**Background**

Hairdressers use thinning scissors to take bulk out of a lock of hair without visibly shortening it. A shears works that supplies salon wholesalers has no mid-priced pair. Stylists complain that cheap ones pull the hair, clack shut and lose their adjustment.

**Goals**

- One stroke cuts 40 to 60 % of the hair in the lock, over a cutting length of at least 50 mm. The uncut hair must slide out of the closed blades without being pulled.
- Only the thumb moves. The scissors open at least 60 degrees, and closing them empty takes no more than 1.5 N at the thumb.
- The stylist can set the blade tension with a 0.8 x 4 mm flat screwdriver. The setting holds for a month.
- They close without a metallic click.
- The finger openings are at least 16 x 14 mm, and can be enlarged by at least 1 mm each way without tools.
- The little finger has a support that takes 20 N. It can be removed in the salon.
- The edges last a year between sharpenings, at eight haircuts a day and about 300 strokes each.

**Constraints**

- Closed, with everything fitted, they go into a pouch pocket of 170 x 60 x 8 mm. Mass is 45 g at most.
- Thumb force is about 10 N in a normal cut and 30 N at worst.
- They meet wet hair, styling products, alcohol wipes and light oil.
- Volume is 6,000 pairs a year, at a works cost of no more than 18 euros a pair.
- The works can spare ten minutes of skilled fitting a pair. Its threading tool must stop 0.85 mm short of a collar or flange.

## Design

**What the hand and the hair ask for**

Eight haircuts of 300 strokes on 250 days make 600,000 strokes a year, so edges and pivot decide the life. The thumb ring's centre lies 56.6 mm from the pivot and the tip 67.6 mm. The worst thumb force of 30 N therefore becomes 30 x 56.6 / 67.6 = 25 N at the tip. At the first teeth, about 10 mm from the pivot, it becomes 170 N, and the pivot carries the sum, 200 N.

**Cutting half and letting go of the rest**

1. **Both blades are combs.** One comb against a plain blade also cuts half the hair and needs half the slots. But the plain edge would then cover the slots down to 0.8 to 1.5 mm from their bottoms, and the uncut hair would be crowded in there. With two combs whose slots line up, windows of 4.6 to 5.8 mm stay open when closed.

2. **28 slots of 1 mm at 2.08 mm pitch.** The teeth are 1.08 mm wide, so 1.08 / 2.08 = 52 % of the hair lies on tooth ends. The comb is 57 mm long. A blade 25 mm longer would bring the scissors to 178 mm, too long for the pouch.

3. **One row of tooth ends is notched.** The thumb half's teeth have a V 0.2 mm deep, which keeps hair from sliding off sideways. The finger half's straight ends shear it. Both are bevelled to 50 degrees. The points of each V are backed off on the inner side, so they ride up on the facing tooth instead of striking it.

**Steel and shape of the halves**

4. **420 stainless steel, hardened to 52 to 54 HRC.** Cobalt-alloyed or powder steels hold an edge longer, but the 18 euros decide for 420. Near the comb's heel the spine is 3.1 mm wide, with a section modulus of about 2.5 mm³. The tip load gives 25 N x 58 mm / 2.5 mm³, about 580 MPa. Annealed 420 yields at roughly 350 MPa, so the hardening is needed for strength as well as for the edge. Hardened, it yields at about 1,400 MPa. The slots' round bottoms may double the stress to 1,160 MPa, which it still bears. Fatigue over 600,000 normal cuts, at a third of that stress, isn't worked out yet.

5. **Each half is one forging.** Milling from plate would start with 143 x 30 x 5 mm, or 165 g, for a half of under 20 g. At 6,000 of each half a year, forging dies are worth having. Forging asks for one flat parting line and oval edges that give their own draft.

6. **The halves lap at the pivot.** Each plate is 2.5 mm thick, while shanks and rings are 5 mm. The closed shanks cross until about 21 mm behind the pivot, so each inner face is relieved by 0.3 mm out to 21.5 mm. The relief is cut as a half ring about the pivot, so it clears at every angle. The thumb ring meets the other blade's spine at about 147 degrees.

7. **Ring rims are about 3 mm wide.** Rims 2 mm wider would add some 5.5 g a ring and take the estimated 37 g to about 48 g.

**Blades that touch only where they cut**

8. **A ground set.** Each inner face is bowed by 0.15 mm, so the blades press on each other where they cross. Hammering a bow into hardened blades takes skilled time, and ten minutes a pair is too little to rely on it. Grinding makes the bow and a cross hollow of 50 mm radius in one holding. Only narrow lines at the tooth ends then rub, with a land 7 to 10 mm behind the pivot.

9. **A sprung pivot screw.** A solid screw would pass every hundredth of wear straight to the blades. A disc spring, 23 N when flattened by 0.2 mm, loses only about 1.2 N for 0.01 mm. The screw stands half a turn past first touch and pulls an estimated 16 to 19 N. Taking 17 N, the edge force at the tip is 17 x 8 / 73 = 1.9 N.

10. **The thumb half is the nut.** A thin M3 nut of 1.8 mm on its back would make the pivot 8.1 mm thick. A boss 0.6 mm high lengthens the thread instead, and the total is 6.9 mm. A nylon pellet in the M3 x 0.35 thread brakes it with an estimated 20 to 35 Nmm. The drag under the head is about 23 N x 0.2 x 2.3 mm = 11 Nmm.

11. **A plain journal carries the cutting load.** It is 3.05 mm in diameter and runs in 1.7 mm of bore: 200 / (3.05 x 1.7) = 39 MPa. It stops 0.27 mm short of the thumb half, so the screw cannot clamp solid before the spring works.

**What the fingers touch**

12. **Rubber inserts in both rings.** They leave 18.5 x 15.5 mm. Pulled out, they leave 20.1 x 17.1 mm at the narrowest part of the steel.

13. **A screwed finger rest.** A prong forged on the ring could not be removed. The rest points 23 degrees off the scissors' length. Pointing straight sideways, it would make them about 65 mm wide. A 3 mm collar seats on a flat on the ring, with a rubber washer squeezed round it. Even if the 2 mm thread relief took all the bending, it would see 20 N x 16.2 mm / 0.785 mm³ = 413 MPa at its inner end, which hardened 420 bears even if the sharp corner doubles it: 826 against about 1,400 MPa.

14. **A soft bumper ends the stroke.** It stands 3.8 mm high on the thumb ring and meets the finger ring. The teeth then overlap by about 1.3 to 3.6 mm. The TPU cap is moulded over a stud's grooved head, which holds it without glue.

**Making**

- Halves: forge from 8 mm bar, trim and anneal; mill faces and outline; drill and tap; saw each slot into a drilled hole that forms its round bottom; harden; grind set and hollow; polish; coat bronze-black; hone the bearing lines and edges last.
- Pivot screw: turn and thread in 420, slot, drill for the pellet, harden, grind, gold plate.
- Finger rest: turn in 420, harden, polish, gold plate. Its thread relief is 1.1 mm long, because the threading tool stops 0.85 mm from the collar.
- Bumper stud: turn in 303 with the same relief, knurl, tumble.
- Bumper: injection mould in clear TPU over the stud.
- Inserts: mould in NBR, with a split plate forming the groove.
- Bought: nylon washer, disc spring, nylon pellet, rubber washer.

**Assembly**

1. Pair the honed halves and check their set.
2. Screw the bumper into the thumb ring.
3. Oil the land behind the pivot and lay the finger half on the thumb half.
4. Drop nylon washer and disc spring into the recess.
5. Press the pellet into the screw. Drive the screw to first touch, then half a turn more.
6. Push the rubber washer over the rest's collar and screw the rest tight.
7. Fold the inserts and snap them in.
8. Try the scissors on hair.

**Check against the brief**

| Target | Verdict |
|---|---|
| 40 to 60 % cut | 52 % by geometry; to be tested on hair |
| Cutting length 50 mm | Met, 57 mm |
| Uncut hair slides out | Windows of 4.6 mm or more; to be tested |
| Only the thumb moves; opens 60 degrees | Met, about 147 degrees |
| Closing empty, 1.5 N | 0.5 to 0.9 N calculated with oil, 1.0 N at the tightest setting; to be tested |
| Set with 0.8 x 4 mm screwdriver | Met, slot 1 mm wide across a 5.8 mm head |
| Setting holds a month | To be tested |
| No metallic click | Soft stop fitted; to be tested |
| Openings 16 x 14 mm, 1 mm larger without tools | Met, 18.5 x 15.5 mm, 1.6 mm larger each way |
| Little finger support, 20 N, removable | Met by calculation, 826 MPa against about 1,400; comes off with padded pliers |
| One year between sharpenings | To be tested |
| Pouch 170 x 60 x 8 mm | Met, 153 x 51 x 6.9 mm |
| 45 g | About 37 g estimated; to be weighed |
| 30 N thumb force | Met by calculation for a single load, 1,160 MPa at the slot bottoms against about 1,400; fatigue to be worked out before release |
| Wet hair, products, alcohol, oil | To be tested |
| Ten minutes' fitting | To be tested |
| Threading tool limit | Met on rest and stud, 1.1 mm reliefs under collar and shoulder; the pivot screw's thread starts 2.9 mm below its head, but 0.6 mm from its 3.05 mm journal. If the tool can't pass that close, this neck must grow to 1.1 mm too, as the tool runs 0.25 mm on into it |
| 18 euros | Not costed; 420 steel, forging near to shape and four bought fittings serve it, but the sum must be made before forging dies are ordered |

Weak spots I accept: under tension the hollows close to an estimated gap of less than 0.15 mm at the tip, so debris has little room there. The useful tension range is only about 150 degrees of the screw. The rest holds by about 3.4 full turns of thread.

design.py (build123d, millimetres) builds the pieces and their assembly, and ends with product, the parts list, where each made piece names the folder of its shop programs. Its other words: bodies: what moves as one, the first standing still; joins: how the copies of a body hold; joints: a tree, each at 0 in the pose drawn; holds_by: the pair that keeps a setting, or hand, or load; flexible: thin and springy; stops: copies that meet at the end of a range; order: each copy with the way it comes from, and how far; show: about six seconds of the product at work; yearly: how many are made in a year; spec: the ratings, loads, sizes and flows of such a product.

FILE: design.py
"""Hair thinning shears, 5.5 inch, both blades toothed."""
from math import cos, radians, sin, tan

from build123d import *


# Each half is drawn about the pivot: shear face on z = 0, blade above it, spine toward -y, ring toward +y.
PLATE = 2.5  # thickness of the pivot plate; shank and ring stand as high on both sides of the shear face

# Forged outlines: x, y and the width of the rounding there. BACK and FRONT serve both halves; the blade is milled from them.
BACK = [(-66, -4.9, 3), (-56, -5.3, 2.8), (-40, -5.6, 2.3), (-24, -5.8, 1.9), (-10, -5.8, 1.5), (2, -5.7, 1.5),
        (8, -5.6, 1.5), (11, -5.6, 1.5), (12.8, -5.5, 1.5), (14.4, -4.7, 1.4), (17, -3.1, 1.3)]
FRONT = [(4, 5.7, 2), (-3, 5.8, 2), (-6.5, 5.8, 2), (-9, 5.2, 1.6), (-11.5, 3.6, 1.2), (-15, 2.9, 1), (-22, 2.8, 1),
         (-40, 2.7, 1), (-58, 2.2, 1), (-66, 1.8, 1), (-69.5, 0.8, 1.2), (-70.5, -2, 1.6), (-69, -4.3, 2.2)]
FINGER_HANDLE = [(21, -0.4, 1.3), (25, 1.8, 1.4), (30, 3.8, 1.5), (36, 5.3, 1.6), (42.5, 6.3, 1.5), (46, 5.6, 1.5),
                 (50, 3.2, 1.5), (54, 1.1, 1.4), (58.5, 0.3, 1.3), (65, 2.1, 1.3), (70, 6.3, 1.2), (72.5, 13, 1.2),
                 (71.7, 17.5, 0.7), (69, 20.9, 1.2), (66, 22.8, 1.3), (61, 24.1, 1.3), (55, 22.9, 1.4), (50, 19.2, 1.5),
                 (47, 14.8, 1.6), (45, 11.9, 1.6), (42, 9.8, 1.5), (39, 9.4, 1.5), (36.2, 9.6, 1.8), (34.5, 9.7, 1.9), (33, 9.2, 1.9),
                 (30, 7.8, 1.8), (26, 6, 1.8), (21, 5.1, 2.1), (13, 5.4, 2)]
THUMB_HANDLE = [(21, 0.3, 1.4), (25, 2.5, 1.6), (30, 4.8, 1.4), (35, 6.5, 1.5), (40.5, 7.5, 1.5), (44, 6.6, 1.5),
                (49, 4.2, 1.4), (55.5, 2.8, 1.3), (61, 4.2, 1.3), (65, 8.2, 1.2), (66.9, 15, 1), (65, 21.5, 1.2),
                (61, 24.9, 1.3), (55.5, 26.2, 1.3), (49, 24.5, 1.4), (44, 20.3, 1.5), (41, 15, 1.6), (38.5, 12, 1.6),
                (35, 10, 1.5), (30, 8, 1.4), (25, 6.4, 1.7), (19, 5.2, 2), (12, 5.3, 2)]

# Blade
TIP, TIP_R, TIP_ARC_Y = -67.6, 3, -2.3
EDGE = [(-70, 0.6), (-38, 1.8), (-9.5, 1.9)]  # arc where the bevel of the tooth ends meets the shear plane
SHOULDER = [(-7.4, EDGE[2][1]), (-6.8, 7)]  # front of the pivot plate
SHOULDER_R = 1.2  # left by the cutter
PLUNGE = [(-10.5, -6.5), (-8, -0.5), (-7.2, 7)]  # arc where the blade's face ends
PLUNGE_R = 0.5
RIDGE_Y = -4.3  # here the blade's face leaves the plate
FACE_SLOPE, FACE_TAPER, EDGE_ANGLE = 16, 0.6, 50
SLOTS, SLOT_W = 28, 1
SLOT_ROOTS = [(-65.6, -2.3), (-32, -2.9), (EDGE[2][0], -2.7)]  # arc through the slots' bottoms
PITCH = (SLOT_ROOTS[2][0] - SLOT_ROOTS[0][0]) / (SLOTS - 1)
NOTCH = 0.2  # V in each tooth of the thumb half
LEAD, LEAD_ANGLE = 0.12, 15  # the points of each V are backed off, so that they ride up on the facing tooth
# The inner face is hollow from spine to edge, and keeps a honed ride line of 0.4 to 0.8 along each
HOLLOW_R, HOLLOW_Y = 50, -2  # ground after hardening, in one holding with the set
HOLLOW = [(-70, 0.04), (-35, 0.1), (0, 0.1)]  # x, and depth below the ride lines
DISH, DISH_R = 0.2, 6  # depth and floor of the relief round the pivot: the plates bear only on rides and edges
RELIEF, RELIEF_FROM = 0.3, 11.5  # the inner face steps back behind the ride
RELIEF_TO, RUNOUT_R = 21.5, 3
# The set: each inner face is bowed, so that the closed halves touch only at tips and rides
BOW, BOW_FROM, RIDE_X = 0.15, -67, 8  # ground along a cam instead of hammered
SET = [(BOW_FROM, 0), ((BOW_FROM + RIDE_X) / 2, BOW), (RIDE_X, 0)]

# Rings and inserts
FINGER_RING = Location((59.7, 12.4), 16)
THUMB_RING = Location((54.7, 14.6), 23)
OPENING, INSERT_W = (18.5, 15.5), 2
INSERT_H, INSERT_WALL, INSERT_FLARE, INSERT_R = 6.2, 0.8, 0.6, 0.4
CROWN = 2.2  # the ring's bore widens by this toward the insert's faces

# Pivot
HEAD_D, SCREW_SLOT_W, RECESS_D = 5.8, 1, 6.2
HEAD_H, HEAD_DOME, SCREW_SLOT_H, RECESS_H = 1.4, 0.4, 0.8, 0.6
SCREW_D, SCREW_PITCH, SCREW_L = 3, 0.35, 5.4  # M3 x 0.35
BOSS_D, BOSS_H, BOSS_TAPER = 7, 0.6, 45  # on the thumb half's back, for a longer thread
BORE_D, JOURNAL_D, JOURNAL_L = 3.1, 3.05, 2.3  # the journal fills the bore and stops short of the thumb half
SCREW_NECK_D, SCREW_NECK_L, CHAMFER = 2.5, 0.6, 0.3
WASHER_BORE, WASHER_D, WASHER_T = 3.2, 6, 0.3
SPRING_T, SPRING_FREE = 0.15, 0.35  # disc spring between washer and head, drawn free and into both
TENSION = SCREW_PITCH / 2  # the screw stands half a turn past first touch: 16 to 19 N from heel to tip
PELLET_D, PELLET_HOLE_D, PELLET_L, PELLET_Z = 1.3, 1.2, 1.5, -4  # nylon in the screw's flank brakes the thread at any setting

# Finger rest, on a line through the ring's centre
REST_ANGLE, REST_SEAT_R = 23, 12.8
REST_L, REST_DOME, REST_END_R = 14.3, 0.7, 0.5
REST_FOOT_D, REST_WAIST_D, REST_WAIST_Z, REST_END_D = 3.5, 2.8, 6, 4.9
COLLAR_D, COLLAR_L = 3, 0.8  # inside the rubber washer; it is screwed tight on the ring and takes the bending
STUD_D, STUD_PITCH, STUD_L, STUD_NECK_D = 2.5, 0.35, 3.4, 2  # M2.5 x 0.35
RUBBER_D, RUBBER_T, RUBBER_R = 4.2, 1, 0.4  # the washer is squeezed to the collar's length, and brakes the rest

# Bumper: a clear cap, moulded over the knurled head of a stud
BUMPER_AT, BUMPER_ANGLE = (58.2, 3.5), -78
BUMPER_D, BUMPER_H, BUMPER_R = 4.3, 3.8, 1.7
DRAFT = 1
SHANK_D, SHANK_L, KNURL_D, KNURL_L = 2.5, 1.3, 3, 1.2
RIBS, RIB_H = 16, 0.1
STEM_D, STEM_PITCH, STEM_L, STEM_NECK_D = 2, 0.4, 2.9, 1.5  # M2
NECK_L, OVERRUN = 1.1, 0.25  # thread relief of rest and stud, and how far the threading tool runs on into it
SEAT_W, SEAT_HOLE_L = 8, 4.5  # the flats for rest and bumper, and their holes through the ring

CLEAR = 10  # how far a cut reaches past the metal
OPEN = 147  # the thumb ring meets the other blade's spine


def seat(at, angle):
    """A flat on a ring's rim, its z pointing outward."""
    return Plane(at, x_dir=(0, 0, 1), z_dir=(cos(radians(angle)), sin(radians(angle)), 0))


REST_SEAT = seat(FINGER_RING.position, REST_ANGLE).offset(REST_SEAT_R)
BUMPER_SEAT = seat(BUMPER_AT, BUMPER_ANGLE)
PELLET_FLOOR = Plane((SCREW_D / 2 - PELLET_L, 0, PELLET_Z), z_dir=(1, 0, 0))
BLADE_FACE = Plane(Pos(EDGE[2][0], RIDGE_Y, PLATE) * Rot(FACE_SLOPE, FACE_TAPER, 0).inverse())


def on_arc(points, x):
    """The y of the arc through three points, at x."""
    return Edge.make_three_point_arc(*points).intersect(Axis((x, 0, 0), (0, 1, 0))).vertices()[0].Y


def bow(x):
    """How far the set takes the ride lines back from the shear plane."""
    return 4 * BOW * (x - BOW_FROM) * (RIDE_X - x) / (RIDE_X - BOW_FROM) ** 2


def lead_line(z):
    """The arc in which the lead-in of the notched teeth passes the height z."""
    return [(x, y - LEAD - bow(x) / tan(radians(EDGE_ANGLE)) + (z - bow(x)) / tan(radians(LEAD_ANGLE))) for x, y in EDGE]


def slot_roots():
    """The centre of each slot's round bottom."""
    places = [SLOT_ROOTS[0][0] + i * PITCH for i in range(SLOTS)]
    return [(x, on_arc(SLOT_ROOTS, x) + SLOT_W / 2) for x in places]


def notched_edge():
    """A zigzag with a peak in each slot and a V in each tooth."""
    places = [SLOT_ROOTS[0][0] + i * PITCH / 2 for i in range(-2, 2 * SLOTS - 1)]
    return [(x, on_arc(EDGE, x) + NOTCH * (-1) ** i) for i, x in enumerate(places)]


def plunge_points():
    """The plunge arc in the plane of the blade's face."""
    return [tuple(BLADE_FACE.to_local_coords(BLADE_FACE.intersect(Axis((x, y, 0), (0, 0, 1)))))[:2] for x, y in PLUNGE]


def oval_body(handle):
    """The forged outline, with an oval edge all round."""
    rows = BACK + handle + FRONT
    points = [Vector(x, y) for x, y, _ in rows]
    run = [0]
    for a, b in zip(points, points[1:] + points):
        run.append(run[-1] + (b - a).length)
    rim = Edge.make_spline(points, periodic=True, parameters=run)
    inward = [rim.tangent_at(p).rotate(Axis.Z, 90) * row[2] for p, row in zip(points, rows)]
    levels = []
    for angle in map(radians, range(-90, 91, 15)):
        level = [p + n * (1 - cos(angle)) + (0, 0, PLATE * sin(angle)) for p, n in zip(points, inward)]
        levels.append(Wire(Edge.make_spline(level, periodic=True, parameters=run)))
    return Solid.make_loft(levels)


def waisted_oval(grow, flare):
    """The finger opening, larger by grow at its waist and by flare more at the insert's faces."""
    with BuildPart() as oval:
        for side in (-1, 0, 1):
            with BuildSketch(Plane.XY.offset(side * INSERT_H / 2)):
                Ellipse(*(size / 2 + grow + flare * abs(side) for size in OPENING))
        loft()
    return oval.part


def forged_body(handle, ring, boss=False):
    with BuildPart() as body:
        add(oval_body(handle))
        if boss:
            with BuildSketch(Plane.XY.offset(PLATE)):
                Circle(BOSS_D / 2)
            extrude(amount=BOSS_H, taper=BOSS_TAPER)
        with Locations(ring):
            add(waisted_oval(INSERT_WALL, CROWN), mode=Mode.SUBTRACT)
    return body.part


def blade_face_cut():
    """All that lies over the blade's sloping face."""
    with BuildPart() as cut:
        with BuildSketch(BLADE_FACE):
            with BuildLine():
                arc = ThreePointArc(*plunge_points())
                Polyline(arc @ 1, (TIP, (arc @ 1).Y), (TIP, (arc @ 0).Y), arc @ 0)
            make_face()
        extrude(amount=CLEAR)
        fillet(cut.edges().filter_by(GeomType.CIRCLE).sort_by(Axis.Z)[0], PLUNGE_R)
    return cut.part


def shear_half(body, notched):
    """What both halves share: the forging, its inner face and its comb."""
    with BuildPart() as half:
        add(body)
        # Inner face, relieved behind the ride and running out into the shank
        with BuildSketch(Plane.XZ.rotated((0, 0, -90))) as relief:
            with Locations((RELIEF_FROM - RUNOUT_R, RELIEF)):
                Rectangle(RELIEF_TO - RELIEF_FROM + 2 * RUNOUT_R, 2 * RUNOUT_R, align=(Align.MIN, Align.MAX))
            fillet(relief.vertices().group_by(Axis.Y)[-1], RUNOUT_R)
        revolve(revolution_arc=180, mode=Mode.SUBTRACT)
        with Locations((RELIEF_FROM + RUNOUT_R, 0)):
            Box(-2 * TIP, 2 * CLEAR, CLEAR, align=(Align.MAX, Align.CENTER, Align.MAX), mode=Mode.SUBTRACT)
        # Dish round the pivot, set and hollow
        with BuildSketch(Plane.XZ) as dish:
            with Locations((0, DISH)):
                Rectangle(DISH_R + RUNOUT_R, 2 * RUNOUT_R, align=(Align.MIN, Align.MAX))
            fillet(dish.vertices().group_by(Axis.Y)[-1].sort_by(Axis.X)[-1], RUNOUT_R)
        revolve(mode=Mode.SUBTRACT)
        with BuildSketch(Plane.XZ):
            with BuildLine():
                ThreePointArc(*SET)
                Polyline(SET[2], (RIDE_X, -PLATE), (BOW_FROM, -PLATE), SET[0])
            make_face()
        extrude(amount=CLEAR, both=True, mode=Mode.SUBTRACT)
        with BuildSketch(Plane((0, HOLLOW_Y, -HOLLOW_R))):
            with BuildLine():
                floor = ThreePointArc(*[(x, HOLLOW_R + bow(x) + depth) for x, depth in HOLLOW])
                Polyline(floor @ 1, (HOLLOW[2][0], 0), (HOLLOW[0][0], 0), floor @ 0)
            make_face()
        revolve(axis=Axis((0, HOLLOW_Y, -HOLLOW_R), (1, 0, 0)), revolution_arc=180, mode=Mode.SUBTRACT)
        # Outer face, tip and shoulder
        add(blade_face_cut(), mode=Mode.SUBTRACT)
        with BuildSketch():
            with Locations((TIP + TIP_R, 0)):
                Rectangle(CLEAR, 2 * CLEAR, align=(Align.MAX, Align.CENTER))
            with Locations((TIP + TIP_R, TIP_ARC_Y + CLEAR)):
                SlotCenterToCenter(2 * CLEAR, 2 * TIP_R, rotation=90, mode=Mode.SUBTRACT)
            with BuildLine():
                line = FilletPolyline(EDGE[2], *SHOULDER, radius=SHOULDER_R)
                Polyline(line @ 1, (EDGE[2][0], SHOULDER[1][1]), line @ 0)
            make_face()
        extrude(amount=CLEAR, both=True, mode=Mode.SUBTRACT)
        # Bevel of the tooth ends
        with BuildSketch():
            with BuildLine():
                edge = Polyline(*notched_edge()) if notched else ThreePointArc(*EDGE)
                Polyline(edge @ 1, ((edge @ 1).X, CLEAR), ((edge @ 0).X, CLEAR), edge @ 0)
            make_face()
        extrude(amount=PLATE, dir=(0, -cos(radians(EDGE_ANGLE)), sin(radians(EDGE_ANGLE))), both=True, mode=Mode.SUBTRACT)
        # Lead-in under the points of the notches
        if notched:
            with BuildSketch():
                with BuildLine():
                    lead = ThreePointArc(*lead_line(0))
                    Polyline(lead @ 1, ((lead @ 1).X, CLEAR), ((lead @ 0).X, CLEAR), lead @ 0)
                make_face()
            extrude(amount=PLATE, dir=(0, cos(radians(LEAD_ANGLE)), sin(radians(LEAD_ANGLE))), mode=Mode.SUBTRACT)
        # Slots
        with BuildSketch():
            with Locations(*slot_roots()):
                SlotCenterPoint((0, CLEAR / 2), (0, 0), SLOT_W)
        extrude(amount=CLEAR, both=True, mode=Mode.SUBTRACT)
    return half.part


def make_finger_half():
    with BuildPart() as half:
        add(shear_half(forged_body(FINGER_HANDLE, FINGER_RING), notched=False))
        with Locations((0, 0, PLATE)):
            CounterBoreHole(BORE_D / 2, RECESS_D / 2, RECESS_H)
        with Locations(REST_SEAT):
            Box(SEAT_W, SEAT_W, 1, align=(Align.CENTER, Align.CENTER, Align.MIN), mode=Mode.SUBTRACT)
            Hole(STUD_D / 2, SEAT_HOLE_L)
    return half.part


def make_thumb_half():
    with BuildPart() as half:
        add(shear_half(forged_body(THUMB_HANDLE, THUMB_RING, boss=True), notched=True))
        Hole(SCREW_D / 2)
        with Locations(BUMPER_SEAT):
            Box(SEAT_W, SEAT_W, 1, align=(Align.CENTER, Align.CENTER, Align.MIN), mode=Mode.SUBTRACT)
            Hole(STEM_D / 2, SEAT_HOLE_L)
    return half.part


def make_ring_insert():
    with BuildPart() as insert:
        with BuildSketch():
            Ellipse(*(size / 2 + INSERT_W for size in OPENING))
        extrude(amount=INSERT_H / 2, both=True)
        add(waisted_oval(0, INSERT_FLARE), mode=Mode.SUBTRACT)
        fillet([e for f in insert.faces().filter_by(Plane.XY) for e in f.edges()], INSERT_R)
        add(waisted_oval(INSERT_WALL, CROWN), mode=Mode.INTERSECT)  # groove for the ring's crown
    return insert.part


def threaded_end(d, length, neck_d, neck_from, neck_l):
    """Half section of a thread with its relief, from the shoulder down to the axis."""
    return [(neck_d / 2, -neck_from), (neck_d / 2, -neck_from - neck_l), (d / 2, -neck_from - neck_l),
            (d / 2, CHAMFER - length), (d / 2 - CHAMFER, -length), (0, -length)]


def make_pivot_screw():
    with BuildPart() as screw:
        with BuildSketch(Plane.XZ):
            with BuildLine():
                dome = TangentArc((0, HEAD_H), (HEAD_D / 2, HEAD_H - HEAD_DOME), tangent=(1, 0))
                Polyline(dome @ 1, (HEAD_D / 2, 0), (JOURNAL_D / 2, 0), (JOURNAL_D / 2, -JOURNAL_L),
                         *threaded_end(SCREW_D, SCREW_L, SCREW_NECK_D, JOURNAL_L, SCREW_NECK_L), dome @ 0)
            make_face()
        revolve()
        with Locations((0, 0, HEAD_H)):
            Box(2 * HEAD_D, SCREW_SLOT_W, 2 * SCREW_SLOT_H, mode=Mode.SUBTRACT)
        with BuildSketch(PELLET_FLOOR):
            Circle(PELLET_HOLE_D / 2)
        extrude(amount=CLEAR, mode=Mode.SUBTRACT)
    return screw.part


def make_lock_pellet():
    """As fitted: it fills the thread to its crests, and the thumb half's thread is pressed 0.2 deep into it."""
    with BuildPart() as pellet:
        with BuildSketch(PELLET_FLOOR):
            Circle(PELLET_D / 2)
        extrude(amount=PELLET_L + CHAMFER)
        Cylinder(SCREW_D / 2, 2 * SCREW_L, mode=Mode.INTERSECT)
    return pellet.part


def make_disc_spring():
    with BuildPart() as spring:
        with BuildSketch(Plane.XZ):
            Polygon((WASHER_D / 2, 0), (WASHER_D / 2, SPRING_T), (WASHER_BORE / 2, SPRING_FREE),
                    (WASHER_BORE / 2, SPRING_FREE - SPRING_T), align=None)
        revolve()
    return spring.part


def rest_section():
    with BuildSketch(Plane.XZ) as half:
        with BuildLine():
            dome = TangentArc((0, REST_L), (REST_END_D / 2, REST_L - REST_DOME), tangent=(1, 0))
            waist = ThreePointArc(dome @ 1, (REST_WAIST_D / 2, REST_WAIST_Z), (REST_FOOT_D / 2, 0))
            Polyline(waist @ 1, (COLLAR_D / 2, 0), (COLLAR_D / 2, -COLLAR_L),
                     *threaded_end(STUD_D, STUD_L, STUD_NECK_D, COLLAR_L, NECK_L), dome @ 0)
        make_face()
        fillet(half.vertices().sort_by(Axis.X)[-1], REST_END_R)
    return half.sketch


def make_finger_rest():
    with BuildPart() as rest:
        revolve(rest_section())
    return rest.part


def make_bumper_stud():
    with BuildPart() as stud:
        with BuildSketch(Plane.XZ):
            Polygon((0, SHANK_L), (SHANK_D / 2, SHANK_L), (SHANK_D / 2, 0),
                    *threaded_end(STEM_D, STEM_L, STEM_NECK_D, 0, NECK_L), align=None)
        revolve()
        with BuildSketch(Plane.XY.offset(SHANK_L)):
            Circle(KNURL_D / 2)
            with PolarLocations(KNURL_D / 2, RIBS):
                RegularPolygon(RIB_H, 4, mode=Mode.SUBTRACT)
        extrude(amount=KNURL_L)
    return stud.part


def make_bumper():
    with BuildPart() as bumper:
        with BuildSketch():
            Circle(BUMPER_D / 2)
        extrude(amount=BUMPER_H, taper=DRAFT)
        fillet(bumper.edges().sort_by(Axis.Z)[-1], BUMPER_R)
        add(make_bumper_stud(), mode=Mode.SUBTRACT)
    return bumper.part


def make_bearing_washer():
    with BuildPart() as washer:
        with BuildSketch():
            Circle(WASHER_D / 2)
            Circle(WASHER_BORE / 2, mode=Mode.SUBTRACT)
        extrude(amount=WASHER_T)
    return washer.part


def make_rest_washer():
    with BuildPart() as ring:
        Cylinder(RUBBER_D / 2, RUBBER_T)
        fillet(ring.edges().filter_by(GeomType.CIRCLE), RUBBER_R)
        Hole(COLLAR_D / 2)
    return ring.part


SHEAR_Z = INSERT_H / 2
FINGER_SIDE = Pos(0, 0, SHEAR_Z)
THUMB_SIDE = FINGER_SIDE * Rot(180, 0, 0)
RECESS = FINGER_SIDE * Pos(0, 0, PLATE - RECESS_H)
UNDER_HEAD = RECESS * Pos(0, 0, WASHER_T + SPRING_FREE - TENSION)

if __name__ == "__main__":
    insert = make_ring_insert()
    assembly = Compound(children=[
        FINGER_SIDE * make_finger_half(),  # Finger half-1
        THUMB_SIDE * make_thumb_half(),  # Thumb half-1
        RECESS * make_bearing_washer(),  # Bearing washer-1
        RECESS * Pos(0, 0, WASHER_T - TENSION / 2) * make_disc_spring(),  # Disc spring-1
        UNDER_HEAD * make_pivot_screw(),  # Pivot screw-1
        UNDER_HEAD * make_lock_pellet(),  # Lock pellet-1
        FINGER_SIDE * FINGER_RING * insert,  # Ring insert-1
        THUMB_SIDE * THUMB_RING * insert,  # Ring insert-2
        FINGER_SIDE * REST_SEAT.offset(COLLAR_L / 2).location * make_rest_washer(),  # Rest washer-1
        FINGER_SIDE * REST_SEAT.offset(COLLAR_L).location * make_finger_rest(),  # Finger rest-1
        THUMB_SIDE * BUMPER_SEAT.location * make_bumper_stud(),  # Bumper stud-1
        THUMB_SIDE * BUMPER_SEAT.location * make_bumper(),  # Bumper-1
    ])


def thread(male, d, pitch, start, end):
    return {"male": male, "d": d, "pitch": pitch, "from": list(start), "to": list(end)}


BRONZE_BLACK = "#40362a polished steel"
REST_WAY = list(REST_SEAT.z_dir)
BUMPER_WAY = list(BUMPER_SEAT.z_dir.rotate(Axis.X, 180))
product = {
    "name": "Hair thinning shears",
    "yearly": 6000,

    "pieces": {
        "Finger half": {"folder": "finger_half", "material": "stainless steel 420", "finish": BRONZE_BLACK,
                        "threads": [thread(False, STUD_D, STUD_PITCH, REST_SEAT.origin, REST_SEAT.offset(-STUD_L).origin)]},
        "Thumb half": {"folder": "thumb_half", "material": "stainless steel 420", "finish": BRONZE_BLACK,
                       "threads": [thread(False, SCREW_D, SCREW_PITCH, (0, 0, DISH), (0, 0, PLATE + BOSS_H)),
                                   thread(False, STEM_D, STEM_PITCH, BUMPER_SEAT.origin, BUMPER_SEAT.offset(-STEM_L).origin)]},
        "Pivot screw": {"folder": "pivot_screw", "material": "stainless steel 420", "finish": "gold",
                        "threads": [thread(True, SCREW_D, SCREW_PITCH, (0, 0, -JOURNAL_L - SCREW_NECK_L), (0, 0, -SCREW_L))]},
        "Finger rest": {"folder": "finger_rest", "material": "stainless steel 420", "finish": "gold",
                        "threads": [thread(True, STUD_D, STUD_PITCH, (0, 0, -COLLAR_L - NECK_L), (0, 0, -STUD_L))]},
        "Ring insert": {"folder": "ring_insert", "material": "rubber NBR", "finish": "black rubber"},
        "Bumper": {"folder": "bumper", "material": "TPU", "finish": "clear"},
        "Bumper stud": {"folder": "bumper_stud", "material": "stainless steel 303", "finish": "stainless steel",
                        "threads": [thread(True, STEM_D, STEM_PITCH, (0, 0, -NECK_L), (0, 0, -STEM_L))]},
        "Bearing washer": {"bought": f"nylon washer {WASHER_BORE} x {WASHER_D} x {WASHER_T}", "material": "PA6", "finish": "black plastic"},
        "Disc spring": {"bought": f"disc spring {WASHER_D} x {WASHER_BORE} x {SPRING_T}, free height {SPRING_FREE}",
                        "material": "stainless spring steel 301", "finish": "stainless steel", "flexible": True},
        "Lock pellet": {"bought": f"nylon thread-locking pellet {PELLET_D} x {PELLET_L}", "material": "PA6", "finish": "white plastic"},
        "Rest washer": {"bought": f"rubber washer {COLLAR_D} x {RUBBER_D} x {RUBBER_T}", "material": "rubber NBR", "finish": "black rubber"},
    },
    "bodies": {"finger": ["Finger half-1", "Ring insert-1", "Rest washer-1", "Finger rest-1"],
               "thumb": ["Thumb half-1", "Ring insert-2", "Bumper stud-1", "Bumper-1",
                         "Pivot screw-1", "Lock pellet-1", "Disc spring-1", "Bearing washer-1"]},
    "joins": [["Ring insert-1", "Finger half-1", "snap"], ["Ring insert-2", "Thumb half-1", "snap"],
              ["Bumper-1", "Bumper stud-1", "overmould"], ["Lock pellet-1", "Pivot screw-1", "press"]],
    # The screw is drawn at its working setting, the blades unsprung. The disc spring rocks the halves on their rides
    # until the edges bear where they cross; the friction there, at the rides and at the washer holds the opening
    "joints": [{"name": "open", "type": "hinge", "on": "finger", "moves": "thumb", "at": [0, 0, SHEAR_Z], "axis": [0, 0, -1],
                "range": [0, OPEN], "holds_by": ["Bearing washer-1", "Finger half-1"]}],
    "stops": [{"joint": "open", "at": 0, "between": ["Bumper-1", "Finger half-1"]},
              {"joint": "open", "at": OPEN, "between": ["Thumb half-1", "Finger half-1"]}],
    "order": [{"put": ["Thumb half-1"]},
              {"group": "bumper", "steps": [{"put": ["Bumper stud-1"]}, {"put": ["Bumper-1"], "from": BUMPER_WAY, "travel": 10}]},
              {"put": ["@bumper"], "from": BUMPER_WAY, "travel": 10},
              {"put": ["Finger half-1"], "from": [0, 0, 1], "travel": 10},
              {"put": ["Bearing washer-1"], "from": [0, 0, 1], "travel": 10},
              {"put": ["Disc spring-1"], "from": [0, 0, 1], "travel": 10},
              {"group": "screw", "steps": [{"put": ["Pivot screw-1"]}, {"put": ["Lock pellet-1"], "from": [1, 0, 0], "travel": 5}]},
              {"put": ["@screw"], "from": [0, 0, 1], "travel": 10},
              {"group": "rest", "steps": [{"put": ["Finger rest-1"]},
                                          {"put": ["Rest washer-1"], "from": [-v for v in REST_WAY], "travel": 10}]},
              {"put": ["@rest"], "from": REST_WAY, "travel": 10},
              {"put": ["Ring insert-1", "Ring insert-2"], "from": [0, 0, 1], "travel": 10}],  # folded to go in
    "show": [{"move": {"open": 75}, "seconds": 1.6}, {"move": {"open": 0}, "seconds": 1.4},
             {"move": {"open": 35}, "seconds": 0.8}, {"move": {"open": 0}, "seconds": 0.7},
             {"move": {"open": 35}, "seconds": 0.8}, {"move": {"open": 0}, "seconds": 0.7}],
    "spec": {"size": [153, 51, 7], "loads": [{"joint": "open", "newtons": 30},
                                             {"on": "Finger rest-1", "newtons": 20, "way": [0, -1, 0]}]},
}
